**Kick-off: small underwater inspection ROV**

We build vehicles to order for university laboratories and for people who inspect pools, tanks, reservoirs and sheltered harbours. They ask for a tethered ROV that one person can launch and that carries a customer's own sensor. Plan for 30 a year.

**Use**
- Working depth 50 m, in fresh and sea water with little current.
- At least 0.4 m/s ahead and 0.15 m/s sideways and vertically. It must also turn on the spot.
- It stays upright without control, and rises by itself if power fails.
- Four live colour pictures: a forward stereo pair at least 150 mm apart, one view straight down, and a main view that the pilot swings from straight up to straight down. It lights its own scene.
- Up to 0.5 kg of customer's equipment, as weighed in water.

**Handling**
- Not over 17 kg in air.
- It hangs from a line through a 600 mm manhole, and stows in a space of 600 x 400 x 400 mm without its tethers.
- 150 N when hoisted by the line, and 150 N when carried by hand.
- The tethers trail astern and must not get into a propeller.

**Given interfaces**
- The surface station supplies 60 V DC and at most 280 W. It has the fuse and stop button, speaks RS-485 and takes four analogue video signals.
- Two 60 m tethers, each 8 mm thick and weightless in water. One has a 2 x 1.25 mm² supply pair and the data pair, the other the video lines.

**Service**
- A customer can exchange any thruster with hand tools and without opening a pressure-tight room.

We are a small machining and assembly shop. No mould or die can be carried at this volume, and one fitter builds each vehicle from start to finish.

---

**What water and handling ask**

At 50 m the water presses with 0.5 MPa. A frame of about 280 x 310 mm has 0.087 m² of front. With a drag coefficient of 1.2, 0.4 m/s takes ½ x 1000 x 0.4² x 0.087 x 1.2 = 8.3 N. Sideways, 0.118 m² at 0.15 m/s takes 1.6 N. On land the load is the vehicle's own weight, 150 N, on line or handle.

**An open frame with small dry rooms**

One sealed hull would have to displace about 15 L. At 240 mm across it would be 330 mm long, and each end would take 45,200 mm² x 0.5 MPa = 22.6 kN. I use an open frame with separate housings instead. The largest end, 120 mm across, takes 5.7 kN, and customers get free room for equipment.

Two 15 mm HDPE plates, 380 x 310 mm and 250 mm apart, are sides and feet. A deck, a cover, two cross bars and the front bar tie them together.

**Four thrusters, because the supply stops at five**

Four horizontal thrusters set at an angle, plus a vertical one, would steer best. At 2.1 A each, with 0.9 A for lamps, cameras and logic, five take 11.4 A x 24 V / 0.93 = 294 W before any loss in the tether. That exceeds 280 W.

Four take 9.3 A, or 240 W at the vehicle. The tether's 1.7 ohm adds 36 W at 4.6 A, which makes 276 W. So two push ahead, 140 mm apart, and also turn the vehicle. One works vertically, and one sideways in a duct through both plates.

A bare propeller would give about 6 N. The hoop ahead of it takes about 0.35 N and the grille behind it 0.5 N, so I estimate 5.1 N from each. Yaw gets 2 x 5.1 N x 0.07 m = 0.71 N m.

**No seal that turns**

An 8 mm propeller shaft at 2,600 rpm would rub its seal at 1.1 m/s under 5 bar, which is far above what a plain lip seal stands. An eight-pole ring magnet on the dry side therefore drives a second ring through a 1 mm titanium wall. Only static O-rings remain. The price is about 1.6 W of eddy loss.

The propeller needs 0.055 N m, and bush, hub and wall 0.015 N m. The motor is rated at 0.075 N m, so only 7% is spare. The coupling slips at about 0.35 N m, against a motor peak limited to 0.11 N m. The wet rotor runs on an 8 mm journal in a water-lubricated flange bush.

The blades are 76 mm across in a 78 mm bore. Their lens section pulls alike both ways. One surge propeller is left-handed, so the pair's torques cancel.

Ahead of the blades, a 1.5 mm hoop in each strut ring parts the way between pod and duct into two slots of 7.5 mm. Behind them, guards on the surge nozzles and grilles glued into the heave and sway ducts have slots of 7.8 mm. Slots of 10.6 mm would need fewer webs, but ISO 13857 asks for 100 mm between them and the blades. Up to 8 mm it asks for 20 mm, and the least here is 24 mm.

**A clear tube across the front**

A forward dome can't show straight up and straight down. A 120 mm acrylic tube across the vehicle can, because the camera turns about the tube's own axis. Two equal gears join it to a small servo. The moving 0.08 kg, at most 15 mm off the axis, needs 0.012 N m, and the servo is rated at 0.1. Dowels stop the cradle just past 90° each way.

Both lamps sit in the same tube, with cheeks between them and the lens. The stereo pair stands on posts 178 mm apart and, like the downward camera, has its own small housings.

**Walls for 50 m**

The acrylic wall is 7 mm. Taken as a long tube it buckles at 2 x 3000 / 0.86 x (7/113)³ = 1.7 MPa, more than three times the load. The aluminium electronics tube has a 2 mm waist, where the stress is 0.5 x 80 / (2 x 2) = 10 MPa; it buckles at 2 x 69,000 / 0.89 x (2/78)³ = 2.6 MPa. A camera window, counted as only 4 mm thick, takes 1.24 x 0.5 x (16/4)² = 10 MPa, against about 70 for acrylic. Each large cap has two 3 mm O-rings, squeezed 20%.

**Soft plates, hard joints**

HDPE just floats and doesn't corrode, but it creeps under screw heads. All 15 M5 frame screws in each plate therefore bear on stainless compression sleeves and run in metal. Dowels locate cross bars, deck and tube caps. Wet aluminium is anodised, and the thrusters, the two large housings and the front bar carry zinc anodes.

**Lift above, ballast below**

Foam fills the room under the cover. Two stainless bars, 12 and 10 mm thick, hang low outside the plates. I estimate 43 mm between the centres of buoyancy and mass, and 70 g of spare lift. Strut hoops, pivot flanges and grilles take about 28 g, so the bars are 240 mm long: at 245 mm they would weigh 29 g more in water.

Each bar has eight M6 holes at 16 mm pitch and uses two. It can shift for trim, and the other holes take equipment or the 0.37 kg that 15 L needs in sea water. A vehicle that carries a sensor gets bars 4.5 mm thinner, which frees 4.5 x 17.2 cm³ x 7 = 540 g. With 4 mm it would be 482 g, just short of the 0.5 kg.

**The bail**

One stainless bail is tow point, hoist and handle. Its spreader is an 8 mm rod, 298 mm long. With its ends held, a carried 150 N gives 150 x 298 / 8 / 50.3 = 111 MPa. The legs flex a little, so I expect about 122 MPa, against 205 at yield. Even with free ends, an 80 mm wide grip gives 150 x (298 / 4 - 80 / 8) / 50.3 = 192 MPa. On the line, the sloped legs pull inward with 75 x tan 58° = 120 N, 10 mm above the spreader, which puts 120 x 10 / 21.2 = 57 MPa into the 6 mm knees.

Each pivot carries 75 N. In a plain insert, 10 mm deep, that would press the HDPE with about 10 MPa, and an insert that tears out drops the vehicle. So each pivot is screwed into a steel flange behind the plate, 20 mm across, whose knurled 8 mm shank goes right through the plate's 15 mm. The load acts 19.5 mm from the middle of the shank, which makes 6 x 75 x 19.5 / (8 x 15²) + 75 / (8 x 15) = 5.5 MPa, where HDPE yields at about 25. A proof load must confirm it. The upper float has pockets for the flanges, open below so that it can come down over them.

**Making thirty a year**

- Plates and deck are routed from sheet; cover and floats are milled.
- Pressure housings are turned, so their seal seats run true.
- Brackets, chassis and stern post are 3 mm 5052, laser cut and bent at 3 mm inside radius.
- Propellers, guards and duct grilles are printed in ASA, with blade edges 0.9 mm thick, two beads wide.
- The long ducts are turned from PVC pipe, the short nozzles from acetal tube.

Motors, magnets, bushes, servo, cameras, lamps, converter, sockets and penetrators are bought.

**Ten plugs on one cap**

Every lead and both tethers plug into the port cap of the electronics housing, in reach through the side window. A flat on each socket sets the way its angled plug points. The tethers run along the port side, up the stern post under open saddles and through slotted guides in the bail. The line takes the pull.

**Putting together, taking apart**

Thrusters, cameras and both housings are built and tested first. The pivot flanges are pressed into the side plates from inside. Deck, bars, sway thruster, upper float, camera housing and cover go onto the starboard plate, and the port plate closes the frame. Then the electronics housing rises in from below, and stern post, ballast, bail and tethers follow.

A surge thruster comes off with its bracket. The heave thruster lifts out once the cover is off. The sway thruster also needs the upper float and the port plate off.

**Against the brief**

- Depth: met by calculation; each housing still needs a pressure test.
- Speed: 10.2 N against 8.3 N ahead, 5.1 N against 1.6 N sideways; to be tested. Vertically, 0.106 m² takes 1.4 N and the spare lift 0.7 N, against 5.1 N; one cross bar lies in the jet. All this is with slack tethers. Trailing straight astern, 50 m of both add about ½ x 1000 x 0.4² x 2.5 m² x 0.01 = 2 N, so 0.4 m/s isn't shown: the surge pair needs stronger motors, within 1.9 A each. The sway thruster sits 140 mm aft of the middle, so the surge pair must hold the heading: 1.6 N x 0.14 m = 0.22 N m.
- Turning on the spot: 0.71 N m estimated; to be tested.
- Upright, and rising without power: to be tested in a tank. 70 g is little, so each vehicle is trimmed. At 50 m the squeezed foam lifts less, which a tank doesn't show; that loss must be worked out and taken off the bars. The two lamps still to be added draw on it too: what they weigh in water must come off the ballast bars.
- Pictures: stereo base 178 mm against 150 mm, and one view straight down; met. The main view is met only in part: it reaches both verticals but isn't free there. The cover cuts it about 15° aft of straight up. Straight down, the electronics housing cuts it about 10° aft, the downward camera about 10° to starboard and the front bar about 14° ahead, and two camera leads cross it. Those leads must move to the front bar, and their way past the camera posts and the housing's clamp has still to be worked out. I ask the buyer whether the rest may stay, as clearing it takes a longer frame.
- Light: missed in part. Both lamps shine ahead only, so the views up and down depend on daylight or an added lamp. In the tube, the cover and the stereo cameras would shade such a lamp. So a sealed one facing up must go on the cover and one facing down on the front bar, both plugged into the electronics housing's starboard cap, as the port cap is full. The motors must then be limited to 1.9 A: 4 x 1.9 + 0.9 + 0.5 = 9.0 A, under the 9.3 A above. Still to be worked out are the lamps and their fixings, the upper lead's way down past the camera tube, and two sockets in the starboard cap whose wires unplug when it comes off.
- Equipment: 0.54 kg with the thinner bars, 7.5 and 5.5 mm, against 0.5 kg; met by calculation.
- Mass: 15 kg against 17 kg; met.
- Manhole: 472 mm across the frame's corners, against 600 mm; met.
- Stowage: 526 x 327 x 320 mm with the bail level, against 600 x 400 x 400 mm; met.
- 150 N on line and handle: bail, spreader and pivots meet it by calculation; to be proof loaded. A sideways jerk on the bail is its weak direction, and its stress has yet to be calculated.
- Tether and propellers: not shown. Hoops and grilles close both sides of all four propellers with slots of at most 7.8 mm, and the tethers are 8 mm thick. But their foamed jacket is soft, as the saddles press it to 7.6 mm, and the 5 mm line slips through. Hoops and grilles need narrower slots that stop both, and the thrust must be reckoned anew. Ahead, with slack tethers, the present ones leave 10.2 - 8.3 = 1.9 N to spare, to be measured.
- Supply: 276 W by calculation, only 4 W under the limit, or about 266 W with the two added lamps and the motors at 1.9 A; to be measured. RS-485 and the four video signals use the given tethers; met.
- Thruster exchange: met for surge and heave; for the sway thruster it is slow and not yet met. With the port plate off, only the friction of its O-rings keeps the port cap in the camera tube, so the fitter must not pull on it. A tie between the two tube caps must keep that room shut.
- Volume and tooling: met; no piece needs a mould or die. The first vehicle must prove that one fitter can build it alone.

The tether limits use in a current. At 0.2 m/s across 50 m of both cables the drag is 19 N. Even if the surface end takes half, the other 9.5 N and the vehicle's own 8.3 x (0.2 / 0.4)² = 2.1 N make 11.6 N. That is more than the 10.2 N ahead and far more than the 5.1 N sideways, so the vehicle can't hold its place in such a current. I ask the buyer how much current to expect.

The two added lamps, the new way of the camera leads, the thinner bars, the narrower slots, the stronger surge motors and the caps' tie aren't in the model below. It can't be released until they are and the buyer has answered on the main view and the current.

design.py (build123d, millimetres) builds the pieces and their assembly, and ends with product, the parts list, where each made piece names the folder of its shop programs. Its other words: bodies: what moves as one, the first standing still; joins: how the copies of a body hold; joints: a tree, each at 0 in the pose drawn; holds_by: the pair that keeps a setting, or hand, or load; stops: copies that meet at the end of a range; couples: gears, screws, belts and cables; cables: drawn only; order: each copy with the way it comes from, and how far; show: about six seconds of the product at work; slack: loose by nature, but captive; yearly: how many are made in a year; spec: the ratings, loads, sizes and flows of such a product; drives: what moves each axis; tools: tool points with their payload. Part 1 of 4:

FILE: design.py
"""Tethered inspection ROV for 50 m: four magnet-coupled thrusters, a tilting camera and two lamps in a clear tube, three fixed cameras."""

import math

from build123d import *

# x points to port, y aft, z up.

# ---------------------------------------------------------------- threads
PITCH = {2: 0.4, 2.5: 0.45, 3: 0.5, 4: 0.7, 5: 0.8, 6: 1.0, 10: 1.5}  # ISO metric coarse
CLEAR = {2: 2.4, 2.5: 2.9, 3: 3.4, 4: 4.5, 5: 5.5, 6: 6.6}  # ISO 273 medium
SINK = 2.24  # ISO 10642 head over thread diameter
PORT = 10  # M10 x 1.5 penetrator port


def core(m):
    """Tap drill."""
    return round(m - PITCH[m], 2)


def core_depth(m, depth):
    """Depth of the tap drill for a blind thread."""
    return round(depth + 2 * PITCH[m], 1)


def polar(radius, angle, centre=(0, 0)):
    return centre[0] + radius * math.cos(math.radians(angle)), centre[1] + radius * math.sin(math.radians(angle))


def ring(radius, count, start=0):
    return [polar(radius, start + 360 * k / count) for k in range(count)]


def facing(origin, way, x=None):
    """A place whose z points along way."""
    return Location(Plane(origin=origin, x_dir=x, z_dir=way))


def level(points, z):
    return [Pos(x, y, z) for x, y in points]


def each(frames, places):
    return [frame * at for frame in frames for at in places]


def radial(radius, z, angles):
    return [facing((*polar(radius, a), z), (*polar(1, a), 0), (0, 0, 1)) for a in angles]


X, Y, Z = Vector(1, 0, 0), Vector(0, 1, 0), Vector(0, 0, 1)
SIDES = (1, -1)  # port, starboard

# ---------------------------------------------------------------- frame
LENGTH, WIDTH, HEIGHT = 380, 280, 310
PLATE = 15
SPAN = WIDTH - 2 * PLATE
PLATE_CORNER, PLATE_EDGE = 20, 4
HEAD_BORE, HEAD_DEPTH = 10.5, 7  # recess for an M5 cap screw on the flange of its sleeve
LIMITER_HOLE, LIMITER_FLANGE, LIMITER_LENGTH = 7, (10, 1), PLATE - HEAD_DEPTH  # compression sleeves: the frame's screws clamp metal to metal
PIN, PIN_LENGTH, PIN_HOLE = 4, 10, 4.2  # dowels locate the cross members in the plates
WINDOW_FRONT, WINDOW_REAR, WINDOW_SILL, WINDOW_TOP, WINDOW_KNEE, WINDOW_SLOPE = -146, 140, 54, 165, -48, 42
WINDOW_TIP = WINDOW_TOP + (WINDOW_KNEE - WINDOW_FRONT) * math.tan(math.radians(WINDOW_SLOPE))
STEP_Y, STEP_Z = -91, 191  # a lobe of the plate stands in the window's slope
STEP_HEAD = (STEP_Y, WINDOW_TOP + (WINDOW_KNEE - STEP_Y) * math.tan(math.radians(WINDOW_SLOPE)), 8)
STEP_FOOT = (WINDOW_KNEE - (STEP_Z - WINDOW_TOP) / math.tan(math.radians(WINDOW_SLOPE)), STEP_Z, 14)
WINDOW = [(WINDOW_FRONT, WINDOW_SILL, 8), (WINDOW_REAR, WINDOW_SILL, 8), (WINDOW_REAR, WINDOW_TOP, 8), (WINDOW_KNEE, WINDOW_TOP, 25), STEP_FOOT, (STEP_Y, STEP_Z, 6), STEP_HEAD, (WINDOW_FRONT, WINDOW_TIP, 14)]
PLATE_OUTLINE = [(-LENGTH / 2, 0, PLATE_CORNER), (LENGTH / 2, 0, PLATE_CORNER), (LENGTH / 2, HEIGHT, PLATE_CORNER), (-LENGTH / 2, HEIGHT, PLATE_CORNER)]

TUBE_Y, TUBE_Z = -128, 218
CAP_SCREW_RADIUS, CAP_SCREW_ANGLES = 53, (0, 90, 180)
HEAVE_Y = 10
SWAY_Y, SWAY_Z = 140, 243
SURGE_X, SURGE_Y, SURGE_Z = 70, 102, 135
UPPER_SCREWS_Y, DECK_SCREW_Z, COVER_SCREW_Z = (-42, -13, 88), 188, 282
RAIL_Z, PAIR = 44, 18  # the bottom screws stand in pairs
EAR_Y, CROSS_BARS_Y = -120, (-4, 106)
BAIL_PIVOT = (0, 242)
PIVOT_FLANGE, PIVOT_SHANK = (20, 3), 8  # steel flanges behind the plates: a pivot can't tear out
INSERT_D, INSERT_HOLE, INSERT_LENGTH = 8, 7.2, 10  # M5 inserts: no frame screw runs in a plastic thread
INSERT_DEPTH, SMALL_INSERT_D, SMALL_INSERT_HOLE, SMALL_INSERT_LENGTH = INSERT_LENGTH + 2, 6.5, 5.8, 8  # the small one is M4
CAP_PIN_RADIUS, DECK_PIN_Y = 34, 40
VENT_Y, VENTS_Z = 109, (203, 298)  # two small holes ahead of the duct's mouth vent the floats' room

CAP_SCREWS = [polar(CAP_SCREW_RADIUS, a, (TUBE_Y, TUBE_Z)) for a in CAP_SCREW_ANGLES]
DECK_SCREWS = [(y, DECK_SCREW_Z) for y in UPPER_SCREWS_Y]
COVER_SCREWS = [(y, COVER_SCREW_Z) for y in UPPER_SCREWS_Y]
EAR_SCREWS = [(EAR_Y + s * PAIR / 2, RAIL_Z) for s in SIDES]
BAR_SCREWS = [(y + s * PAIR / 2, RAIL_Z) for y in CROSS_BARS_Y for s in SIDES]
PLATE_SCREWS = CAP_SCREWS + DECK_SCREWS + COVER_SCREWS + EAR_SCREWS + BAR_SCREWS
PLATE_VENTS = [(VENT_Y, z) for z in VENTS_Z]
PLATE_PINS = [(y, RAIL_Z) for y in CROSS_BARS_Y] + [(DECK_PIN_Y, DECK_SCREW_Z), (TUBE_Y, TUBE_Z + CAP_PIN_RADIUS)]

BALLAST_LENGTH, BALLAST_HEIGHT, BALLAST_THICK, BALLAST_Y = 240, 38, 12, -18
LIGHT_BALLAST = 10  # the starboard bar is thinner, as the sway motor and the down camera lie on its side
TRIM_PITCH, TRIM_COUNT = 16, 8  # tapped holes, for shifting the bar fore and aft and for more weights in sea water
TRIM_HOLES = [(TRIM_PITCH * (k - (TRIM_COUNT - 1) / 2), 0) for k in range(TRIM_COUNT)]
BALLAST_SCREWS = [(BALLAST_Y + TRIM_HOLES[k][0], BALLAST_HEIGHT / 2) for k in (1, -2)]

DUCT_OD, DUCT_ID, DUCT_SEAT = 85, 78, 85.3
DOG_HOLE = 4.2  # the tip of an M4 screw keeps each duct from turning
SWAY_DOG = 6  # from the plate's inner face

BAR_WIDTH, BAR_THICK, BAR_TAP = 30, 10, 13
BAR_WAIST, BAR_WAIST_X, BAR_FLARE_X = 8, 40, 62  # narrow where the heave thruster's jet passes
BAR_OUTLINE = [(s * x, s * t * y, *corner) for s in SIDES for t in SIDES
               for x, y, *corner in [(BAR_WAIST_X, -BAR_WAIST / 2, 20), (BAR_FLARE_X, -BAR_WIDTH / 2, 20), (SPAN / 2, -BAR_WIDTH / 2)][::t]]
CLIP_SCREW_X = 100
BAR_TAPS = [(CLIP_SCREW_X, 0)]
BAR_POST_TAP = facing((0, BAR_WAIST / 2, 0), Y)  # takes the foot of the stern post
BAR_PINS = [facing((s * SPAN / 2, 0, 0), s * X) for s in SIDES]
BAR_ENDS = [facing((s * SPAN / 2, t * PAIR / 2, 0), s * X) for s in SIDES for t in SIDES]

FRONT_Y, FRONT_THICK, FRONT_LOW, FRONT_HIGH, EAR_END = -175, 5, 26, 54, -100
CAMERA_X, CAMERA_Y, CAMERA_Z = 89, -181, 117  # stereo base 178
DOWN_X, DOWN_Y, DOWN_Z = -55, -136, 31
POST_SCREWS_Z, FOOT_SCREW_X = (34, 46), 16
POST_SCREWS = [(s * CAMERA_X, z) for s in SIDES for z in POST_SCREWS_Z]
FOOT_SCREWS = [(DOWN_X + s * FOOT_SCREW_X, POST_SCREWS_Z[1]) for s in SIDES]
EAR_TAPS = [facing((s * SPAN / 2, y - FRONT_Y, z - FRONT_LOW), s * X) for s in SIDES for y, z in EAR_SCREWS]
EAR_ANODE = facing((FRONT_THICK - SPAN / 2, 25, (FRONT_HIGH - FRONT_LOW) / 2), X)  # guards the posts and the clamp that are screwed to the bar
FRONT_SINKS = [facing((x, 0, z - FRONT_LOW), -Y) for x, z in POST_SCREWS + FOOT_SCREWS]

# cover, about the heave axis at the foot of its skirts
COVER_Z, COVER_FRONT, COVER_REAR = 274, -138 - HEAVE_Y, 186 - HEAVE_Y
COVER_LIP, COVER_UNDER, COVER_ROOF, COVER_TOP, COVER_EDGE = 7, 13, 28, 34, 12
NOTCH_WIDTH, NOTCH_DEPTH, NOTCH_CORNER = 90, 28, 14
BOSS_HEIGHT, BOSS_CREST, BOSS_BLEND, BOSS_RIM = 12, 47, 16, 5
BOSS_RUN = 2 * math.sqrt(BOSS_BLEND * BOSS_HEIGHT - BOSS_HEIGHT**2 / 4)
AIR_HOLE, AIR_HOLE_Y = 4, -62  # in the flank of the boss: lets the air out from under the cover
SKIRT, SKIRT_FRONT, SKIRT_REAR = 20, -58 - HEAVE_Y, 102 - HEAVE_Y
POCKET_FRONT, POCKET_REAR, POCKET_CORNER = -91 - HEAVE_Y, 169 - HEAVE_Y, 10
COVER_TAPS = [facing((s * SPAN / 2, y - HEAVE_Y, COVER_SCREW_Z - COVER_Z), s * X) for s in SIDES for y in UPPER_SCREWS_Y]
COVER_VENTS = [facing((s * SPAN / 2, VENT_Y - HEAVE_Y, VENTS_Z[1] - COVER_Z), s * X) for s in SIDES]
COVER_POST_INSERT = facing((0, COVER_REAR, COVER_UNDER + 6), Y)  # takes the head of the stern post

# deck and floats, about the heave axis
DECK_THICK, DECK_FRONT, DECK_REAR, DECK_LIP = PLATE, -55 - HEAVE_Y, 98 - HEAVE_Y, 2
DECK_Z = DECK_SCREW_Z - DECK_THICK / 2
HEAVE_DOG_Z = 8
BRACKET_SCREW_X, BRACKET_SCREWS_Y = 98, (-28, 20, 68)
DECK_HOLES = [(s * BRACKET_SCREW_X, y - HEAVE_Y) for s in SIDES for y in BRACKET_SCREWS_Y]
DECK_TAPS = [facing((s * SPAN / 2, y - HEAVE_Y, DECK_THICK / 2), s * X) for s in SIDES for y in UPPER_SCREWS_Y]
DECK_PINS = [facing((s * SPAN / 2, DECK_PIN_Y - HEAVE_Y, DECK_THICK / 2), s * X) for s in SIDES]
HANGER_X, HANGER_SCREWS_Y = 44, (-45, -22)  # the electronics housing hangs under the deck
HANGER_HOLES = [(HANGER_X, y - HEAVE_Y) for y in HANGER_SCREWS_Y]
DECK_DOG = facing((0, DECK_FRONT, HEAVE_DOG_Z), -Y)
FLOAT_PLAY, FLOAT_BORE, FLOAT_TO_TUBE, FLOAT_TO_DUCT = 0.5, 86, 63, 44
FLOAT_WIDTH = SPAN - 2 * FLOAT_PLAY
LOWER_Z, UPPER_Z = DECK_Z + DECK_THICK, 230
LOWER_FRONT, LOWER_REAR, LOWER_STEP, LOWER_HEEL, LOWER_DROP = -66 - HEAVE_Y, 186 - HEAVE_Y, DECK_REAR + 1, 28, 17
DUCT_Y, LEAD_SLOT, LEAD_SLOT_ENDS = SWAY_Y - HEAVE_Y, 20, (10, 54)  # the sway lead and its plug drop through this slot
UPPER_HEIGHT, UPPER_WING = COVER_Z + COVER_ROOF - UPPER_Z, COVER_Z - FLOAT_PLAY - UPPER_Z
PAD_WIDTH, PAD_FRONT, PAD_REAR = FLOAT_WIDTH - 2 * SKIRT, POCKET_FRONT + 1, POCKET_REAR - 1

# ---------------------------------------------------------------- thruster, z toward the propeller from the strut ring's front face
HEAVE_Z, SWAY_X = 254, -70
HEAVE_DUCT_Z, HEAVE_DUCT_LENGTH, DUCT_CHAMFER = DECK_Z + DECK_LIP, 131, 0.5
SEAL_BORE, SPIGOT, SEAL_ROOT, SEAL_GROOVE = 32, 31.94, 28.8, 2.65  # O-ring 28 x 2, squeezed 20%
POD_OD, POD_BARREL, POD_FLANGE, POD_LENGTH, POD_SHOULDER, MOTOR_ROOM, MOTOR_BORE = 36, 38, 45, 100, -53, 70, 30.6
COIL_BORE, LEAD_DEPTH = 26, 87  # room in the nose for the coiled tails of the lead
ANODE_Z, ANODE_FLAT, FLAT_START, SMALL_ANODE_TAP = -92, 15.5, -82, 5.5
POD_ANODE = radial(ANODE_FLAT, ANODE_Z, [0])
GLAND_THREAD, LONG_THREAD, GLAND_HEIGHT, ELBOW_HEIGHT, ELBOW_LEAD, ELBOW_REACH = 8, 12, 17, 12, 7.5, 14
STRUT_ANGLES, STRUT_WIDTH, STRUT_THICK, STRUT_TIP, STRUT_ROOT, STRUT_TAP = (45, 135, 225, 315), 6, 10, 38.95, 3.5, 8
STRUT_HOOP, STRUT_HOOP_ROOT = (30, 31.5), 2  # parts the way between pod and duct into two slots of 7.5, which keep tether and fingers from the blades
POD_SCREWS, POD_TAP = [polar(19, a) for a in STRUT_ANGLES], 8
MOTOR_D, MOTOR_LENGTH, MOTOR_FACE, MOTOR_WALL, MOTOR_PILOT, MOTOR_SCREWS = 30, 57, -8, 4, 12, ring(9.5, 3)
SHAFT, SHAFT_FLAT, SHAFT_END, ARMATURE, MOTOR_SOCKET = 4, 1.5, 17, (20, -53, -18), (7.4, 5.8, 6)
POD_OUTSIDE = [(PORT / 2, -POD_LENGTH), (POD_OD / 2, -POD_LENGTH, 6), (POD_OD / 2, POD_SHOULDER), (POD_BARREL / 2, POD_SHOULDER), (POD_BARREL / 2, -20), (POD_FLANGE / 2, -13),
               (POD_FLANGE / 2, -0.5), (POD_FLANGE / 2 - 0.5, 0)]
POD_INSIDE = [(SEAL_BORE / 2 + 0.5, 0), (SEAL_BORE / 2, -1.4), (SEAL_BORE / 2, -8.5), (MOTOR_BORE / 2, -9.2), (MOTOR_BORE / 2, -MOTOR_ROOM), (COIL_BORE / 2, -MOTOR_ROOM), (COIL_BORE / 2, -LEAD_DEPTH)]
RING_FRONT = [(MOTOR_PILOT / 2, MOTOR_FACE), (SPIGOT / 2 - 0.5, MOTOR_FACE), (SPIGOT / 2, MOTOR_FACE + 0.5), (SPIGOT / 2, 0), (STRUT_TIP, 0)]
RING_INSIDE = [(SEAL_BORE / 2 + 0.5, STRUT_THICK), (SEAL_BORE / 2, STRUT_THICK - 1.4), (SEAL_BORE / 2, 3), (12.5, 3), (12.5, MOTOR_FACE + MOTOR_WALL), (MOTOR_PILOT / 2, MOTOR_FACE + MOTOR_WALL)]
RING_GROOVE, CAN_GROOVE, WINDOW_GROOVE = -5.6, 5, -5.4
MAGNET_Z, MAGNET_LENGTH, INNER_MAGNET, OUTER_MAGNET = 17, 6, (14, 21), (25.4, 33)  # short rings keep the eddy loss in the can to 1.6 W
ROTOR_FOOT, ROTOR_COLLAR, SET_SCREW_Z = 6, 20, 13.5
MAGNET_END = MAGNET_Z + MAGNET_LENGTH
DRY_OUTSIDE = [(INNER_MAGNET[0] / 2 - 0.53, MAGNET_END), (INNER_MAGNET[0] / 2 - 0.03, MAGNET_END - 0.5), (INNER_MAGNET[0] / 2 - 0.03, MAGNET_Z), (ROTOR_COLLAR / 2 - 0.3, MAGNET_Z), (ROTOR_COLLAR / 2, MAGNET_Z - 0.3), (ROTOR_COLLAR / 2, ROTOR_FOOT)]
DRY_INSIDE = [(SHAFT / 2, ROTOR_FOOT), (SHAFT / 2, SHAFT_END - 0.5), (SHAFT / 2 - 0.1, SHAFT_END - 0.5), (SHAFT / 2 - 0.1, SHAFT_END), (1.25, SHAFT_END), (1.25, MAGNET_END)]  # stops on the shaft's end
CAN_OD, CAN_ID, CAN_FOOT, CAN_FLANGE, CAN_ROOF, CAN_TOP = 24, 22, 3.3, 13, MAGNET_END + 2, MAGNET_END + 4
COLLAR_D, COLLAR_Z, BUSH_LENGTH, JOURNAL = 14, CAN_TOP + 1, 15, 7.94
JOURNAL_END = COLLAR_Z + BUSH_LENGTH + 0.3
STUB, STUB_END, WASHER_LAND, RELIEF, RELIEF_D = 6, JOURNAL_END + 10, 1.2, 1.5, 4.6  # M6, tightened to 2 N m: 135 MPa in the relief
CAN_OUTSIDE = [(0, STUB_END), (STUB / 2 - 0.8, STUB_END), (STUB / 2, STUB_END - 0.8), (STUB / 2, JOURNAL_END), (JOURNAL / 2 - 0.3, JOURNAL_END), (JOURNAL / 2, JOURNAL_END - 0.3), (JOURNAL / 2, COLLAR_Z), (COLLAR_D / 2, COLLAR_Z),
               (COLLAR_D / 2, CAN_TOP), (CAN_OD / 2, CAN_TOP, 1.5), (CAN_OD / 2, CAN_FLANGE), (POD_FLANGE / 2 - 0.3, CAN_FLANGE), (POD_FLANGE / 2, CAN_FLANGE - 0.3), (POD_FLANGE / 2, STRUT_THICK)]
CAN_SPIGOT = [(CAN_ID / 2, CAN_FOOT), (SPIGOT / 2 - 0.5, CAN_FOOT), (SPIGOT / 2, CAN_FOOT + 0.5), (SPIGOT / 2, STRUT_THICK), (POD_FLANGE / 2, STRUT_THICK)]
BUSH_Z, BUSH_OD, BUSH_GRIP, BUSH_BORE = COLLAR_Z + 0.15, 10, 0.08, 8.15  # flange bush 8 x 10 x 15; pressed in, its bore closes to 8.06 and leaves 0.12 of play
WET_OD, WET_WALL, WET_BACK, WET_BOSS, WET_END = 36, BUSH_Z + 1, COLLAR_Z + 6, 14, JOURNAL_END - 0.8
WET_OUTSIDE = [(BUSH_OD / 2, WET_END), (WET_BOSS / 2 - 0.5, WET_END), (WET_BOSS / 2, WET_END - 0.5), (WET_BOSS / 2, WET_BACK), (WET_OD / 2 - 0.5, WET_BACK), (WET_OD / 2, WET_BACK - 0.5), (WET_OD / 2, MAGNET_Z)]
WET_INSIDE = [(OUTER_MAGNET[1] / 2 + 0.35, MAGNET_Z), (OUTER_MAGNET[1] / 2 + 0.05, MAGNET_Z + 0.5), (OUTER_MAGNET[1] / 2 + 0.05, MAGNET_END), (13, MAGNET_END), (13, WET_WALL), (BUSH_OD / 2, WET_WALL)]
HUB_OD, HUB_SEAT, HUB_END, HUB_SCREWS = 40.5, WET_BACK + 3.5, 45, ring(11.5, 3, 60)
PROPELLER_D, BLADES, BLADE_PITCH, BLADE_Z, BLADE_EDGE = 76, 3, 48, 27, 0.9  # the edges are two printed beads thick
BLADE_SECTIONS = [(15, 15, 2.4), (23, 15, 2), (31, 14, 1.6), (39, 11, 1.3)]  # radius, chord, thickness of a lens-shaped foil, which pulls alike ahead and astern
NOZZLE_INLET, NOZZLE_OUTLET, NOZZLE_MOUTH, NOZZLE_TAIL, TAIL_Z = -12, 52, 79.2, 83, 40  # the guard slips over the straight tail
NOZZLE_OUTSIDE = [(DUCT_OD / 2 - 0.5, NOZZLE_INLET), (DUCT_OD / 2, NOZZLE_INLET + 0.5), (DUCT_OD / 2, 16), (NOZZLE_TAIL / 2, TAIL_Z), (NOZZLE_TAIL / 2, NOZZLE_OUTLET - 0.4), (NOZZLE_TAIL / 2 - 0.4, NOZZLE_OUTLET)]
NOZZLE_INSIDE = [(41, NOZZLE_INLET), (DUCT_ID / 2, -6, 12), (DUCT_ID / 2, 42), (NOZZLE_MOUTH / 2, NOZZLE_OUTLET)]
GUARD_DEPTH, GUARD_WEB, GUARD_SLATS, GUARD_PITCH = 6, 1.4, 8, 9.2  # slots of 7.8 keep the tether, and fingers, from the blades
GRILLE_DEPTH, GRILLE_OD = 5, DUCT_ID - 0.1  # glued into the outlets of the heave and sway ducts
GUARD_PLAY, CLAW_WIDTH, CLAW_END, CLAW_BACK, CLAW_BOSS, CLAW_LEAD_IN = 0.25, 10, TAIL_Z + 1, 45, 48, 0.6
GUARD_DOG_ANGLES, GUARD_DOG_Z, GUARD_DOG_HOLE = (45, 315), 46, 3.2  # the tips of two M3 screws in the lower claws hold the guard on
GUARD_INSERT_D, GUARD_INSERT_HOLE, GUARD_INSERT_LENGTH = 5, 4.6, 6  # M3
GUARD_SCREWS, GUARD_DOGS = (radial(radius, GUARD_DOG_Z, GUARD_DOG_ANGLES) for radius in (CLAW_BOSS, NOZZLE_TAIL / 2))
SINK_RADIUS = DUCT_OD / 2 - 0.2  # the strut screws lie just under the duct's skin
DUCT_LEAD_HOLE = 20  # passes the plug

# saddles and clamps, about the bore
CLAMP_THICK, CLAMP_GAP, CLAMP_WALL, CLAMP_LUG, CLAMP_BLEND, SADDLE_SHOULDER = 20, 0.5, 5, 11, 3.5, 20
POD_CLAMP_THICK, POD_CLAMP_OD, POD_CLAMP_LUG, POD_PINCH, POD_STEM, POD_CLAMP_BACK, POD_FOOT, SADDLE_SCREW = 10, 43, 31, 26, 11, 44, (32, 7), 11  # the hoop lies in the lee of the pod's flange
POD_CLAMP_Y = SURGE_Y + POD_SHOULDER - POD_CLAMP_THICK / 2
CLAMP_SCREW_X, HOUSING_CLAMP_HALF, HANGER_FRONT, SADDLE_TAP = 51, 60, 17, 15
HOUSING_X, HOUSING_Y, HOUSING_Z = 12, -72, 110  # the housing lies across the vehicle, ahead of the heave thruster's jet
HOUSING_SADDLE_BACK = DECK_Z - HOUSING_Z

# bent aluminium sheet
SHEET, BEND = 3, 3
BRACKET_X, BRACKET_FLANGE, BRACKET_FRONT, BRACKET_STEP, BRACKET_REAR, BRACKET_LOW, BRACKET_SHOULDER = SURGE_X + POD_CLAMP_BACK, 88, -38, 80, 104, 110, 168
BRACKET_HOLES = [(-23, 126, 16), (-10, 112, 9), (16, 114, 16), (64, 126, 16), (88, 122, 8)]  # y, z, diameter
BRACKET_LOBE_Z = 100
BRACKET_LOBE = [(-12, BRACKET_LOBE_Z, 10), (26, BRACKET_LOBE_Z, 10), (38, BRACKET_LOW, 10)]
BRACKET_WEB = [(BRACKET_FRONT, BRACKET_LOW + 4, 10), *BRACKET_LOBE, (BRACKET_REAR, BRACKET_LOW, 10), (BRACKET_REAR, BRACKET_SHOULDER - 20, 10), (BRACKET_STEP, BRACKET_SHOULDER)]

# ---------------------------------------------------------------- camera housing
TUBE_OD, TUBE_ID, TUBE_SEAT, CAP_FLANGE = 120, 106, 107, 13
TUBE_LENGTH = SPAN - 2 * CAP_FLANGE
CAP_SPIGOT, BIG_GROOVE, BIG_GROOVE_DEPTH, BIG_GROOVES = 17, 3.6, 2.4, (-14, -7.5)  # 3 mm cord, squeezed 20%
CAP_HOLLOW, CAP_FLOOR, CAP_TAP, BLIND_M3 = 95, 4, 8.3, 5.8
CAP_PORT, CAP_ANODE, FOOT_Y, FOOT_Z = (0, -32), (0, -50), 14, 9
PRY_WIDTH, PRY_DEPTH, CAP_PRY_RADIUS = 12, 2, 56.5  # two slots behind each flange take a lever
CAP_TAPS = [polar(CAP_SCREW_RADIUS, a) for a in CAP_SCREW_ANGLES]
CAP_INNER_TAPS = [(s * FOOT_Y, t * FOOT_Z) for s in SIDES for t in SIDES]
FLOOR_X = TUBE_LENGTH / 2 + CAP_FLOOR
LAMP_X, LAMP, LAMP_DEEP, LAMP_BACK = 78, 32, 12, -32
LAMP_SCREWS, LAMP_SEAT = [(s * 12, 0) for s in SIDES], 7  # two screws press each lamp onto its carrier, which cools it
CARRIER_TAPS = [facing((LAMP_X + u, LAMP_BACK, v), -Y) for u, v in LAMP_SCREWS]
CARRIER_WIDTH, CARRIER_END, FOOT_END = 36, 58, 4
CHASSIS_Y, CHASSIS_WIDTH, CHASSIS_NECK, CHASSIS_END = 36, 58, 86, -91
HEAT_PAD, FAR_FOOT_END, GUIDE_PIN, GUIDE_PIN_HOLE = 1, -22, 5, 5.1  # the chassis's far foot slides over two pins of the starboard cap, and a pad cools that lamp
FAR_FOOT_X = FLOOR_X - HEAT_PAD
CHEEK_X, CHEEK_THICK, CHEEK_HALF, CHEEK_REACH, CHEEK_SCREWS_Z, CHEEK_TAP = 34, 6, 20, 50, (10, -10), 8
BEARING_ID, BEARING_OD, BEARING_WIDTH, BEARING_SEAT, BEARING_LIP = 5, 11, 5, 10.95, 9.5  # 685, pressed into acetal
MODULE, TEETH, GEAR_THICK, GEAR_BORE, BACKLASH = 1, 24, 6, 6, 0.12
GEAR_SCREWS, GEAR_HEAD, GEAR_HEAD_DEPTH = ring(5.8, 2, 90), 4.2, 2.2
SERVO_Z, SERVO_CASE, SERVO_OFFSET, SERVO_EARS, HORN = -MODULE * TEETH, (29, 13, 30), 6.5, (-11.5, 24.5), 16
CHEEK_NOSE = math.sqrt(CHEEK_REACH**2 - CHEEK_HALF**2)
CHEEK_LOBE = [(-20, -36), (CHASSIS_Y - 6, -36), (CHASSIS_Y, -30)]
CRADLE_HALF, CRADLE_WALL, CRADLE_FRONT, CRADLE_SEAT, CRADLE_BACK, EYE = 24, 5, -10, 10, 14, 32
EYE_SCREWS = ring(13 * math.sqrt(2), 4, 45)  # 26 mm pattern of a 32 mm board camera
TILT, STOP_RADIUS, STOP_ANGLE, DOWEL = 90, 9.5, 110, 3
STOP_PINS = [polar(STOP_RADIUS, s * STOP_ANGLE) for s in SIDES]
TRUNNION_BORE, TRUNNION_SEAT, TRUNNION_JOURNAL, TRUNNION_PILOT = 3, 4.97, 5.005, 5.96
TRUNNION_SHOULDER = CHEEK_X - CRADLE_HALF
TRUNNION_END = TRUNNION_SHOULDER + BEARING_WIDTH
TRUNNION_INNER = [(TRUNNION_BORE / 2, -CRADLE_WALL), (TRUNNION_SEAT / 2 - 0.3, -CRADLE_WALL), (TRUNNION_SEAT / 2, 0.5 - CRADLE_WALL), (TRUNNION_SEAT / 2, 0), (TRUNNION_PILOT / 2, 0)]
TRUNNION_OUTER = [(TRUNNION_BORE / 2, TRUNNION_END), (TRUNNION_JOURNAL / 2 - 0.3, TRUNNION_END), (TRUNNION_JOURNAL / 2, TRUNNION_END - 0.3), (TRUNNION_JOURNAL / 2, TRUNNION_SHOULDER), (TRUNNION_PILOT / 2, TRUNNION_SHOULDER)]

# ---------------------------------------------------------------- electronics housing
HOUSING_LENGTH, HOUSING_OD, HOUSING_WAIST, HOUSING_ID, HOUSING_COLLAR = 130, 88, 80, 76, 13
LID_FLANGE, LID_HOLLOW, LID_FLOOR, LID_SCREW_RADIUS, LID_TAP, ANODE_TAP, LID_PRY_RADIUS = 8, 68, -4, 41, 7, 7.2, 40
LID_SCREWS, LID_JACKS = ring(LID_SCREW_RADIUS, 4, 45), ring(LID_SCREW_RADIUS, 2)  # two M3 screws in the jacking threads push a cap off
LEADS = ("port", "sway", "tube", "starboard camera", "port camera", "down camera", "video", "power", "starboard", "heave")  # all on one cap, round the depth sensor
LID_PORTS = dict(zip(LEADS, ring(28, len(LEADS), 18)))
PLUG_ANGLES = dict(zip(LEADS, (18, 54, 90, 126, 130, 225, 280, 305, 340, 355)))  # the way each lead leaves its plug: the flat of the socket's D-hole sets it
SOCKET_PLACES = {name: Pos(*LID_PORTS[name], LID_FLANGE) * Rot(0, 0, PLUG_ANGLES[name]) for name in LEADS}
SOCKET_SHANK, SOCKET_FLAT, SOCKET_PITCH, D_HOLE_PLAY, D_CORNER = 9, 3.7, 0.5, 0.1, 2  # M9 x 0.5 with a flat, for the standard panel cut-out of 9.1 x 8.3
RING_NUT_D, RING_NUT_HEIGHT, NUT_SEAT_D, NUT_SEAT_DEPTH = 11, 3, 11.5, 3.5  # a slotted nut, sunk in the cap's floor, draws each socket onto its face seal
SOCKET_HEX, SOCKET_NOSE, SOCKET_END, PLUG_D, PLUG_END, PLUG_LEAD, PLUG_REACH = 4, 9, 10, 11, 21, 15.5, 14
TRAY_SCREWS, BLIND_VENT, BLIND_TAPS = [(s * 11.5, 5) for s in SIDES], (0, 23), [(s * FOOT_Z, -14) for s in SIDES]
TRAY_WIDTH, TRAY_NECK, TRAY_LENGTH, TRAY_LOW, TRAY_TOP, TRAY_FOOT, TRAY_FOOT_THICK, TRAY_LEAD_HOLE = 56, 36, 104, -13, -5, 12, 8, 9  # solid, to lead the heat to the cap
TRAY_OUTLINE = [(s * x, y, *corner) for s in SIDES for x, y, *corner in [(TRAY_NECK / 2, 0), (TRAY_NECK / 2, -15, 8), (TRAY_WIDTH / 2, -26), (TRAY_WIDTH / 2, -TRAY_LENGTH)][::s]]
BOARD, BOARD_CORNER, BOARD_HOLE, BOARDS_Y = 1.6, 2, 3.2, -64
DRIVE_SIZE, CONTROL_SIZE, STACK_HOLES = (60, 80), (50, 80), [(s * 21, t * 35) for s in SIDES for t in SIDES]
CAMERA_BOARD_X, CAMERA_BOARD_SIZE, CAMERA_BOARD_HOLES = -68, (48, 54), [(s * 19, t * 22) for s in SIDES for t in SIDES]
SHORT_SPACER, LONG_SPACER = 6, 15
BRIDGE_Y, RIB_WIDTH = 7, 12  # a rib of the tray and a pad lie under the four bridges
RIB_Y, RIB_TOP = BOARDS_Y + BRIDGE_Y, TRAY_TOP + SHORT_SPACER - HEAT_PAD
BRICK, BRICK_Y, BRICK_GAP, BRICK_SCREWS = (37, 58, 13), -70, 1, [(s * 13.1, t * 23.6) for s in SIDES for t in SIDES]  # quarter-brick footprint
BRICK_PINS = [(u * 7.62, 25.4, 1) for u in (1, 0, -1)] + [(u * 7.62, -25.4, 1.5) for u in (-1, 1)]  # plus in, on, minus in, minus out, plus out
POWER_SIZE, POWER_Y = (40, 90), -61
POWER_HOLES = [(x, y + BRICK_Y - POWER_Y) for x, y in BRICK_SCREWS]
POWER_PINS = [(x, y + BRICK_Y - POWER_Y, d + 0.3) for x, y, d in BRICK_PINS]
POWER_INLET, POWER_OUTLET, WIRE_HOLE = (0, 24), [(s * 3, -42) for s in SIDES], 1.7
DRIVE_PLUGS = {"sway": (12.75, 40), "port": (4.25, 40), "heave": (-4.25, 40), "starboard": (-12.75, 40), "power": (-11, -40), "link": (6, -40)}
CONTROL_PLUGS = {"link": (6, -40), "tube": (-11, -22), "video": (12, -22), "starboard camera": (-16, -13), "port camera": (-5.5, -13), "down camera": (5.5, -13), "data": (16, -13),
                 "depth": (-7, 35), "leak": (7, 35)}
CAMERA_PLUGS = {"link": (0, -20), "port lamp": (0, 21), "starboard lamp": (-16, 11), "servo": (15, -10), "camera": (15, 0), "leak": (-16, -10)}

# ---------------------------------------------------------------- fixed cameras, z along the line of sight
BODY_OD, BODY_STRAIGHT, BODY_LENGTH, BODY_TAIL, BODY_FLOOR, BODY_WELL, LEAD_BORE = 48, 36, 52, 20, -32, -42, 14
BODY_FLAT, BODY_STOP = 22.5, CAMERA_Y - FRONT_Y - FRONT_THICK  # a flat underneath sets the camera's roll, and its end stops on the hoop
BODY_OUTSIDE = [(0, -BODY_LENGTH), (BODY_TAIL / 2, -BODY_LENGTH), (BODY_OD / 2, -BODY_STRAIGHT, 10), (BODY_OD / 2, -0.5), (BODY_OD / 2 - 0.5, 0)]
BODY_INSIDE = [(SEAL_BORE / 2 + 0.5, 0), (SEAL_BORE / 2, -1.4), (SEAL_BORE / 2, BODY_FLOOR), (LEAD_BORE / 2, BODY_FLOOR)]
BEZEL_SCREWS, BEZEL_TAP, MODULE_SCREWS, MODULE_TAP = ring(21, 4, 45), 6, ring(12.5, 2), 5
PANE_OD, PANE_FLANGE, PANE_PLUG, BEZEL_OD, BEZEL_THICK = 36, 4, 7, 50, 7
PANE_PROFILE = [(0, -PANE_PLUG), (SPIGOT / 2 - 0.5, -PANE_PLUG), (SPIGOT / 2, -PANE_PLUG + 0.5), (SPIGOT / 2, 0), (PANE_OD / 2, 0), (PANE_OD / 2, PANE_FLANGE)]
BEZEL_RECESS = [(PANE_OD / 2 + 0.4, 0), (PANE_OD / 2 + 0.1, 0.3), (PANE_OD / 2 + 0.1, PANE_FLANGE), (14, PANE_FLANGE)]
BEZEL_MOUTH = [(16, BEZEL_THICK), (14, BEZEL_THICK - 2)]
HOOP_OD, HOOP_PLAY, HOOP_THICK, STEM, SLIT, PINCH = 56, 0.06, 8, 16, 3, 35
POST_LENGTH, POST_SLIT, DOWN_LUG, DOWN_FOOT = CAMERA_Z - FRONT_LOW - 1, 62, 40, 44
DOWN_REACH, DOWN_TAP = DOWN_Y - FRONT_Y - FRONT_THICK, 8.5

# ---------------------------------------------------------------- bail, about its pivot
BAIL_ROD, BAIL_X, BAIL_START, BAIL_KNEE, BAIL_TURN, BAIL_TIP, BAIL_BEND, BAIL_THREAD, BAIL_RISE = 6, 152, 14, 258, 58, 32, 15, 18, 3
EYE_END, BAIL_RANGE = BAIL_START + 10, (-41.3, 215.3)  # its legs pass outside the plates, so it follows the line from astern to ahead
BAIL_APEX = BAIL_KNEE + (BAIL_X - BAIL_TIP) / math.tan(math.radians(BAIL_TURN))
BAIL_PATH = [(BAIL_X, BAIL_START), (BAIL_X, BAIL_KNEE), (BAIL_TIP, BAIL_APEX), (-BAIL_TIP, BAIL_APEX), (-BAIL_X, BAIL_KNEE), (-BAIL_X, BAIL_START)]
SPREADER_D, SPREADER_Y, SPREADER_HALF = 8, 248, BAIL_X - BAIL_ROD / 2  # holds the legs apart in hoisting, and is the handle: the vehicle's weight gives 122 MPa in it and in the knees
TETHER_PLATE, GUIDES, GUIDE_HOLE, LINE_HOLE, LINE_CHAMFER = (54, 36, 4), [(s * 12, -22) for s in SIDES], 14, (0, -8, 6), 0.8
GUIDE_SLOT, GUIDE_LIP, GROMMET_SLIT = 8.5, 1.5, 0.4  # each cable is laid in sideways through a slot, which its split grommet then shuts
LINE_MOUTHS = [Pos(*LINE_HOLE[:2], TETHER_PLATE[2]), facing((*LINE_HOLE[:2], 0), -Z)]
SLEEVE_OD, SLEEVE_BORE, SLEEVE_FLANGE, SLEEVE_NECK, SLEEVE_LENGTH, EYE_SPACER = 7.8, 5.2, 12, 14.6, 17.6, 7.6
SLEEVE_PROFILE = [(SLEEVE_BORE / 2, 0), (SLEEVE_OD / 2 - 0.3, 0), (SLEEVE_OD / 2, 0.3), (SLEEVE_OD / 2, SLEEVE_NECK), (SLEEVE_FLANGE / 2 - 0.3, SLEEVE_NECK), (SLEEVE_FLANGE / 2, SLEEVE_NECK + 0.3), (SLEEVE_FLANGE / 2, SLEEVE_LENGTH)]
TETHER_D, LEAD_D = 8, 5

# ---------------------------------------------------------------- stern post, which holds both tethers on the centre line between the jets
STERN_WIDTH, STERN_CORNER, STERN_KNEE_Z, STERN_TURN, STERN_OVER = 30, 6, 61, 55, 7
STERN_FOOT_Y, STERN_Y, STERN_HEAD_Z = CROSS_BARS_Y[1] + BAR_WAIST / 2, HEAVE_Y + COVER_REAR, COVER_Z + COVER_POST_INSERT.position.Z
STERN_HEEL_Z = STERN_KNEE_Z + (STERN_Y - STERN_FOOT_Y) / math.tan(math.radians(STERN_TURN))
STERN_LOW, STERN_HIGH, STERN_CLIPS_Z = RAIL_Z - STERN_OVER, STERN_HEAD_Z + STERN_OVER, (140, 196)
STERN_SCREWS = [facing((0, y + SHEET, z), Y) for y, z in ((STERN_FOOT_Y, RAIL_Z), (STERN_Y, STERN_HEAD_Z))]
STERN_CLIPS = [facing((0, STERN_Y + SHEET, z), Y, X) for z in STERN_CLIPS_Z]
STERN_FLOAT, STERN_FLOAT_Z = (50, 88, 55), 116  # between the nozzles: its lift offsets the weight of bail and post and trims the stern
CLINCH_HOLE, NUT_RECESS = 6.4, (12, 9)  # M5 self-clinching nuts, which stand in recesses of the floats
FLOAT_RECESS, STERN_FLOAT_RECESS = facing((0, LOWER_REAR, STERN_CLIPS_Z[1] - LOWER_Z), Y), facing((0, 0, STERN_CLIPS_Z[0] - STERN_FLOAT_Z), Y)
CLIP_WIDTH, CLIP_LENGTH, CLIP_HEIGHT, CLIP_PITCH, CLIP_GRIP = 30, 12, 11, 17, 7.6  # open saddles press the cables 0.4 flat

# ---------------------------------------------------------------- features
UP, DOWN = (Align.CENTER, Align.CENTER, Align.MIN), (Align.CENTER, Align.CENTER, Align.MAX)


def outline(points):
    """A closed sketch through (x, y), or (x, y, corner radius)."""
    with BuildSketch() as sketch:
        Polygon(*[p[:2] for p in points], align=None)
        for x, y, radius in (p for p in points if len(p) == 3):
            fillet(sketch.vertices().sort_by_distance((x, y, 0))[0], radius)
    return sketch.sketch


def oblong(x0, y0, x1, y1, *radius):
    return [(x, y, *radius) for x, y in ((x0, y0), (x1, y0), (x1, y1), (x0, y1))]


def spin(profile, mode=Mode.ADD):
    """Revolves (radius, z) about z."""
    revolve(Plane.XZ * outline(profile), Axis.Z, mode=mode)


def disc(d, z0, z1, mode=Mode.ADD):
    with Locations((0, 0, z0)):
        Cylinder(d / 2, z1 - z0, align=UP, mode=mode)


def groove(root, z, width):
    spin(oblong(root / 2, z, root / 2 + 3, z + width), Mode.SUBTRACT)


def drill(places, d, depth):
    with Locations(*places):
        Cylinder(d / 2, depth, align=DOWN, mode=Mode.SUBTRACT)


def tap(places, m, depth):
    """A blind thread and the end of its tap drill."""
    drill(places, m, depth)
    drill(places, core(m), core_depth(m, depth))


def countersink(places, m, depth):
    drill(places, CLEAR[m], depth)
    with Locations(*[at * Pos(0, 0, 1) for at in places]):
        Cone(m / 2, SINK * m / 2 + 1, (SINK - 1) * m / 2 + 1, align=DOWN, mode=Mode.SUBTRACT)


def below(points, z):
    """Places on a face that looks down."""
    return [facing((x, y, z), -Z, X) for x, y in points]


def angle_section(u, v, to_u, to_v, thick=SHEET, radius=BEND):
    """A bent strip whose outer corner is (u, v), with legs that end at to_u and to_v."""
    a, b = u + math.copysign(thick, to_u - u), v + math.copysign(thick, to_v - v)
    return [(u, v, radius + thick), (to_u, v), (to_u, b), (a, b, radius), (a, to_v), (u, to_v)]


# ---------------------------------------------------------------- frame pieces
def make_port_plate():
    with BuildPart() as plate:
        extrude(outline(PLATE_OUTLINE), PLATE)
        extrude(outline(WINDOW), PLATE, mode=Mode.SUBTRACT)
        fillet(plate.edges().group_by(Axis.Z)[-1], PLATE_EDGE)
        drill([Pos(SWAY_Y, SWAY_Z, PLATE)], DUCT_SEAT, PLATE)
        drill(level(PLATE_SCREWS, PLATE), LIMITER_HOLE, PLATE)
        drill(level(PLATE_SCREWS, PLATE), HEAD_BORE, HEAD_DEPTH)
        drill(level(BALLAST_SCREWS, PLATE), CLEAR[6], PLATE)
        drill(level([BAIL_PIVOT], PLATE), PIVOT_SHANK, PLATE)
        drill(level(PLATE_VENTS, PLATE), AIR_HOLE, PLATE)
        drill(below(PLATE_PINS, 0), PIN_HOLE, PIN_LENGTH / 2 + 1)
        drill([facing((LENGTH / 2, SWAY_Z, SWAY_DOG), X)], 4, 10)
    return plate.part


def make_starboard_plate():
    with BuildPart() as plate:
        mirror(make_port_plate(), Plane.YZ)
    return plate.part


def make_top_cover():
    crest, notch = COVER_TOP + BOSS_HEIGHT, COVER_FRONT + NOTCH_DEPTH
    side = [(COVER_FRONT, COVER_LIP), (SKIRT_FRONT, COVER_LIP), (SKIRT_FRONT, 0), (SKIRT_REAR, 0), (SKIRT_REAR, COVER_UNDER), (COVER_REAR, COVER_UNDER), (COVER_REAR, COVER_TOP, COVER_EDGE), (COVER_FRONT, COVER_TOP, COVER_EDGE)]
    with BuildPart() as cover:
        extrude(Plane.YZ * outline(side), SPAN / 2, both=True)
        with BuildSketch(Plane.XZ):
            with BuildLine():
                Polyline((BOSS_CREST + BOSS_RUN, COVER_TOP), (0, COVER_TOP), (0, crest), (BOSS_CREST, crest))
                RadiusArc((BOSS_CREST, crest), (BOSS_CREST + BOSS_RUN / 2, crest - BOSS_HEIGHT / 2), BOSS_BLEND)
                RadiusArc((BOSS_CREST + BOSS_RUN / 2, crest - BOSS_HEIGHT / 2), (BOSS_CREST + BOSS_RUN, COVER_TOP), -BOSS_BLEND)
            make_face()
        revolve(axis=Axis.Z)
        drill([Pos(0, 0, crest)], DUCT_ID, crest)
        fillet(cover.edges().group_by(Axis.Z)[-1].sort_by(SortBy.RADIUS)[0], BOSS_RIM)
        extrude(outline(oblong(-NOTCH_WIDTH / 2, notch - 2 * NOTCH_DEPTH, NOTCH_WIDTH / 2, notch, NOTCH_CORNER)), crest, mode=Mode.SUBTRACT)
        extrude(outline(oblong(SKIRT - SPAN / 2, POCKET_FRONT, SPAN / 2 - SKIRT, POCKET_REAR, POCKET_CORNER)), COVER_ROOF, mode=Mode.SUBTRACT)
        disc(DUCT_SEAT, 0, HEAVE_DUCT_Z + HEAVE_DUCT_LENGTH - COVER_Z + 0.3, Mode.SUBTRACT)
        drill([Pos(0, AIR_HOLE_Y, crest)], AIR_HOLE, crest)
        drill(COVER_VENTS, AIR_HOLE, SKIRT)
        drill(COVER_TAPS, INSERT_HOLE, INSERT_DEPTH)
        drill([COVER_POST_INSERT], SMALL_INSERT_HOLE, SMALL_INSERT_LENGTH + 2)
    return cover.part


def make_deck():
    with BuildPart() as deck:
        extrude(outline(oblong(-SPAN / 2, DECK_FRONT, SPAN / 2, DECK_REAR)), DECK_THICK)
        disc(DUCT_ID, 0, DECK_THICK, Mode.SUBTRACT)
        disc(DUCT_SEAT, DECK_LIP, DECK_THICK, Mode.SUBTRACT)
        drill(level(DECK_HOLES, DECK_THICK), SMALL_INSERT_HOLE, DECK_THICK)
        drill(level(HANGER_HOLES, DECK_THICK), LIMITER_HOLE, DECK_THICK)
        drill(level(HANGER_HOLES, DECK_THICK), HEAD_BORE, DECK_THICK - LIMITER_LENGTH)
        drill(DECK_TAPS, INSERT_HOLE, INSERT_DEPTH)
        drill(DECK_PINS, PIN, PIN_LENGTH / 2)
        drill([DECK_DOG], 4, 25)
    return deck.part


def lead_slot():
    with BuildSketch() as sketch:
        SlotCenterPoint((sum(LEAD_SLOT_ENDS) / 2, DUCT_Y), (LEAD_SLOT_ENDS[1], DUCT_Y), LEAD_SLOT)
    return sketch.sketch


def make_lower_float():
    top = UPPER_Z - LOWER_Z
    side = [(LOWER_FRONT, 0), (LOWER_STEP, 0), (LOWER_STEP, -LOWER_DROP), (LOWER_REAR, -LOWER_DROP), (LOWER_REAR, LOWER_HEEL), (DUCT_Y, LOWER_HEEL), (DUCT_Y, top), (LOWER_FRONT, top)]
    with BuildPart() as block:
        extrude(Plane.YZ * outline(side), FLOAT_WIDTH / 2, both=True)
        drill([facing((SPAN / 2, DUCT_Y, SWAY_Z - LOWER_Z), X)], 2 * FLOAT_TO_DUCT, SPAN)
        disc(FLOAT_BORE, 0, top, Mode.SUBTRACT)
        extrude(lead_slot(), top, both=True, mode=Mode.SUBTRACT)
        drill([FLOAT_RECESS], *NUT_RECESS)
    return block.part


def make_upper_float():
    duct_z = SWAY_Z - UPPER_Z
    pivot_y, pivot_z, half = BAIL_PIVOT[0] - HEAVE_Y, BAIL_PIVOT[1] - UPPER_Z, PIVOT_FLANGE[0] / 2 + 1
    pocket = [(pivot_y - half, 0), (pivot_y + half, 0), (pivot_y + half, pivot_z + half, 8), (pivot_y - half, pivot_z + half, 8)]  # open below: the float comes down over the pivots' flanges
    with BuildPart() as block:
        extrude(outline(oblong(-FLOAT_WIDTH / 2, PAD_FRONT, FLOAT_WIDTH / 2, DUCT_Y)), UPPER_WING)
        extrude(Pos(0, 0, UPPER_WING) * outline(oblong(-PAD_WIDTH / 2, PAD_FRONT, PAD_WIDTH / 2, PAD_REAR, POCKET_CORNER)), UPPER_HEIGHT - UPPER_WING)
        drill([facing((SPAN / 2, TUBE_Y - HEAVE_Y, TUBE_Z - UPPER_Z), X)], 2 * FLOAT_TO_TUBE, SPAN)
        drill([facing((SPAN / 2, DUCT_Y, duct_z), X)], 2 * FLOAT_TO_DUCT, SPAN)
        extrude(outline(oblong(-SPAN / 2, DUCT_Y - FLOAT_TO_DUCT, SPAN / 2, DUCT_Y)), duct_z, mode=Mode.SUBTRACT)
        disc(FLOAT_BORE, 0, UPPER_HEIGHT, Mode.SUBTRACT)
        for s in SIDES:
            extrude(Plane.YZ.offset(s * SPAN / 2) * outline(pocket), PIVOT_FLANGE[1] + 1, both=True, mode=Mode.SUBTRACT)
    return block.part

def make_cross_bar():
    with BuildPart() as bar:
        extrude(outline(BAR_OUTLINE), BAR_THICK / 2, both=True)
        tap(BAR_ENDS, 5, BAR_TAP)
        drill(BAR_PINS, PIN, PIN_LENGTH / 2)
        drill(level(BAR_TAPS, BAR_THICK / 2), 5, BAR_THICK)
        drill([BAR_POST_TAP], 4, BAR_WAIST)
    return bar.part


def make_front_bar():
    half, ear, t = SPAN / 2, EAR_END - FRONT_Y, FRONT_THICK
    plan = [(-half, ear), (-half, 0, 2 * t), (half, 0, 2 * t), (half, ear), (half - t, ear), (half - t, t, t), (t - half, t, t), (t - half, ear)]
    with BuildPart() as bar:
        extrude(outline(plan), FRONT_HIGH - FRONT_LOW)
        drill(EAR_TAPS, 5, t)
        drill([EAR_ANODE], 4, t)
        countersink(FRONT_SINKS, 4, t)
    return bar.part


def ballast(thick):
    with BuildPart() as bar:
        with BuildSketch():
            SlotOverall(BALLAST_LENGTH, BALLAST_HEIGHT)
        extrude(amount=thick)
        drill(level(TRIM_HOLES, thick), 6, thick)
    return bar.part


def make_ballast_bar():
    return ballast(BALLAST_THICK)


def make_light_ballast_bar():
    return ballast(LIGHT_BALLAST)


# ---------------------------------------------------------------- thruster pieces
STRUT_SCREWS = radial(SINK_RADIUS, STRUT_THICK / 2, STRUT_ANGLES)
STRUT_TIPS = radial(STRUT_TIP, STRUT_THICK / 2, STRUT_ANGLES)
HEAVE_DUCT = (HEAVE_DUCT_Z - HEAVE_Z, HEAVE_DUCT_Z + HEAVE_DUCT_LENGTH - HEAVE_Z)
NOTCH, NOTCH_HEIGHT = 5, HEAVE_DOG_Z - DECK_LIP + 2.5  # the heave duct lifts off its dog screw
SWAY_DUCT = (SWAY_X - WIDTH / 2, SWAY_X + WIDTH / 2)
SWAY_DOGS = [at for s in SIDES for at in radial(DUCT_OD / 2, SWAY_X + s * (SPAN / 2 + SWAY_DOG), [270])]
SWAY_LEAD = radial(DUCT_OD / 2, -POD_LENGTH - ELBOW_LEAD, [0])


def duct_skin(d, start, end, side):
    """The outside (side = 1) or the bore (-1) of a duct, with a lead-in at each end."""
    return [(d / 2 - side * DUCT_CHAMFER, start), (d / 2, start + DUCT_CHAMFER), (d / 2, end - DUCT_CHAMFER), (d / 2 - side * DUCT_CHAMFER, end)]


def make_heave_duct():
    with BuildPart() as duct:
        spin(duct_skin(DUCT_OD, *HEAVE_DUCT, 1) + duct_skin(DUCT_ID, *HEAVE_DUCT, -1)[::-1])
        countersink(STRUT_SCREWS, 3, 5)
        with Locations((-DUCT_OD / 2, 0, HEAVE_DUCT[0])):
            Box(10, NOTCH, NOTCH_HEIGHT, align=UP, mode=Mode.SUBTRACT)
    return duct.part


def make_sway_duct():
    with BuildPart() as duct:
        spin(duct_skin(DUCT_OD, *SWAY_DUCT, 1) + duct_skin(DUCT_ID, *SWAY_DUCT, -1)[::-1])
        countersink(STRUT_SCREWS, 3, 5)
        drill(SWAY_DOGS, DOG_HOLE, 5)
        drill(SWAY_LEAD, DUCT_LEAD_HOLE, 6)
    return duct.part


def make_nozzle():
    with BuildPart() as nozzle:
        spin(NOZZLE_OUTSIDE + NOZZLE_INSIDE[::-1])
        countersink(STRUT_SCREWS, 3, 5)
        drill(GUARD_DOGS, GUARD_DOG_HOLE, 4)
    return nozzle.part


def make_propeller_guard():
    """A grille of thin, deep webs on the nozzle's mouth, with four claws round its tail."""
    seat, back = NOZZLE_TAIL / 2 + GUARD_PLAY, NOZZLE_OUTLET + GUARD_DEPTH
    with BuildPart() as guard:
        with BuildSketch(Plane.XY.offset(CLAW_END)):
            for angle in STRUT_ANGLES:
                Rectangle(CLAW_BOSS if angle in GUARD_DOG_ANGLES else CLAW_BACK, CLAW_WIDTH, rotation=angle, align=(Align.MIN, Align.CENTER))
        extrude(amount=back - CLAW_END)
        spin([(0, CLAW_END), (seat + CLAW_LEAD_IN, CLAW_END), (seat, CLAW_END + CLAW_LEAD_IN), (seat, NOZZLE_OUTLET), (NOZZLE_MOUTH / 2, NOZZLE_OUTLET), (NOZZLE_MOUTH / 2, back), (0, back)], Mode.SUBTRACT)
        spin(oblong(NOZZLE_MOUTH / 2, NOZZLE_OUTLET, NOZZLE_TAIL / 2, back))
        with BuildSketch(Plane.XY.offset(NOZZLE_OUTLET)):
            with GridLocations(0, GUARD_PITCH, 1, GUARD_SLATS):
                Rectangle(NOZZLE_TAIL, GUARD_WEB)
            with GridLocations(2 * GUARD_PITCH, 0, 2, 1):
                Rectangle(GUARD_WEB, NOZZLE_TAIL)
            Circle(NOZZLE_TAIL / 2, mode=Mode.INTERSECT)
        extrude(amount=GUARD_DEPTH)
        drill(GUARD_SCREWS, GUARD_INSERT_HOLE, CLAW_BOSS - NOZZLE_TAIL / 2)
    return guard.part


def make_duct_grille():
    """Origin in the middle of its inner face."""
    with BuildPart() as grille:
        spin(oblong(GRILLE_OD / 2 - GUARD_WEB, 0, GRILLE_OD / 2, GRILLE_DEPTH))
        with BuildSketch():
            with GridLocations(0, GUARD_PITCH, 1, GUARD_SLATS):
                Rectangle(GRILLE_OD, GUARD_WEB)
            with GridLocations(2 * GUARD_PITCH, 0, 2, 1):
                Rectangle(GUARD_WEB, GRILLE_OD)
            Circle(GRILLE_OD / 2, mode=Mode.INTERSECT)
        extrude(amount=GRILLE_DEPTH)
    return grille.part


def make_motor_housing():
    with BuildPart() as pod:
        spin(POD_OUTSIDE + POD_INSIDE + [(PORT / 2, -LEAD_DEPTH)])
        extrude(Plane.XZ * outline(oblong(ANODE_FLAT, -POD_LENGTH, POD_OD, FLAT_START)), POD_OD, both=True, mode=Mode.SUBTRACT)
        tap(POD_ANODE, 3, SMALL_ANODE_TAP)
        tap(level(POD_SCREWS, 0), 3, POD_TAP)
    return pod.part


def strut_outline():
    with BuildSketch() as sketch:
        Circle(POD_FLANGE / 2)
        for angle in STRUT_ANGLES[:2]:
            Rectangle(DUCT_OD, STRUT_WIDTH, rotation=angle)
        fillet([v for v in sketch.vertices() if abs(math.hypot(v.X, v.Y) - POD_FLANGE / 2) < 0.01 and abs(v.Y) > 1], STRUT_ROOT)
    return sketch.sketch
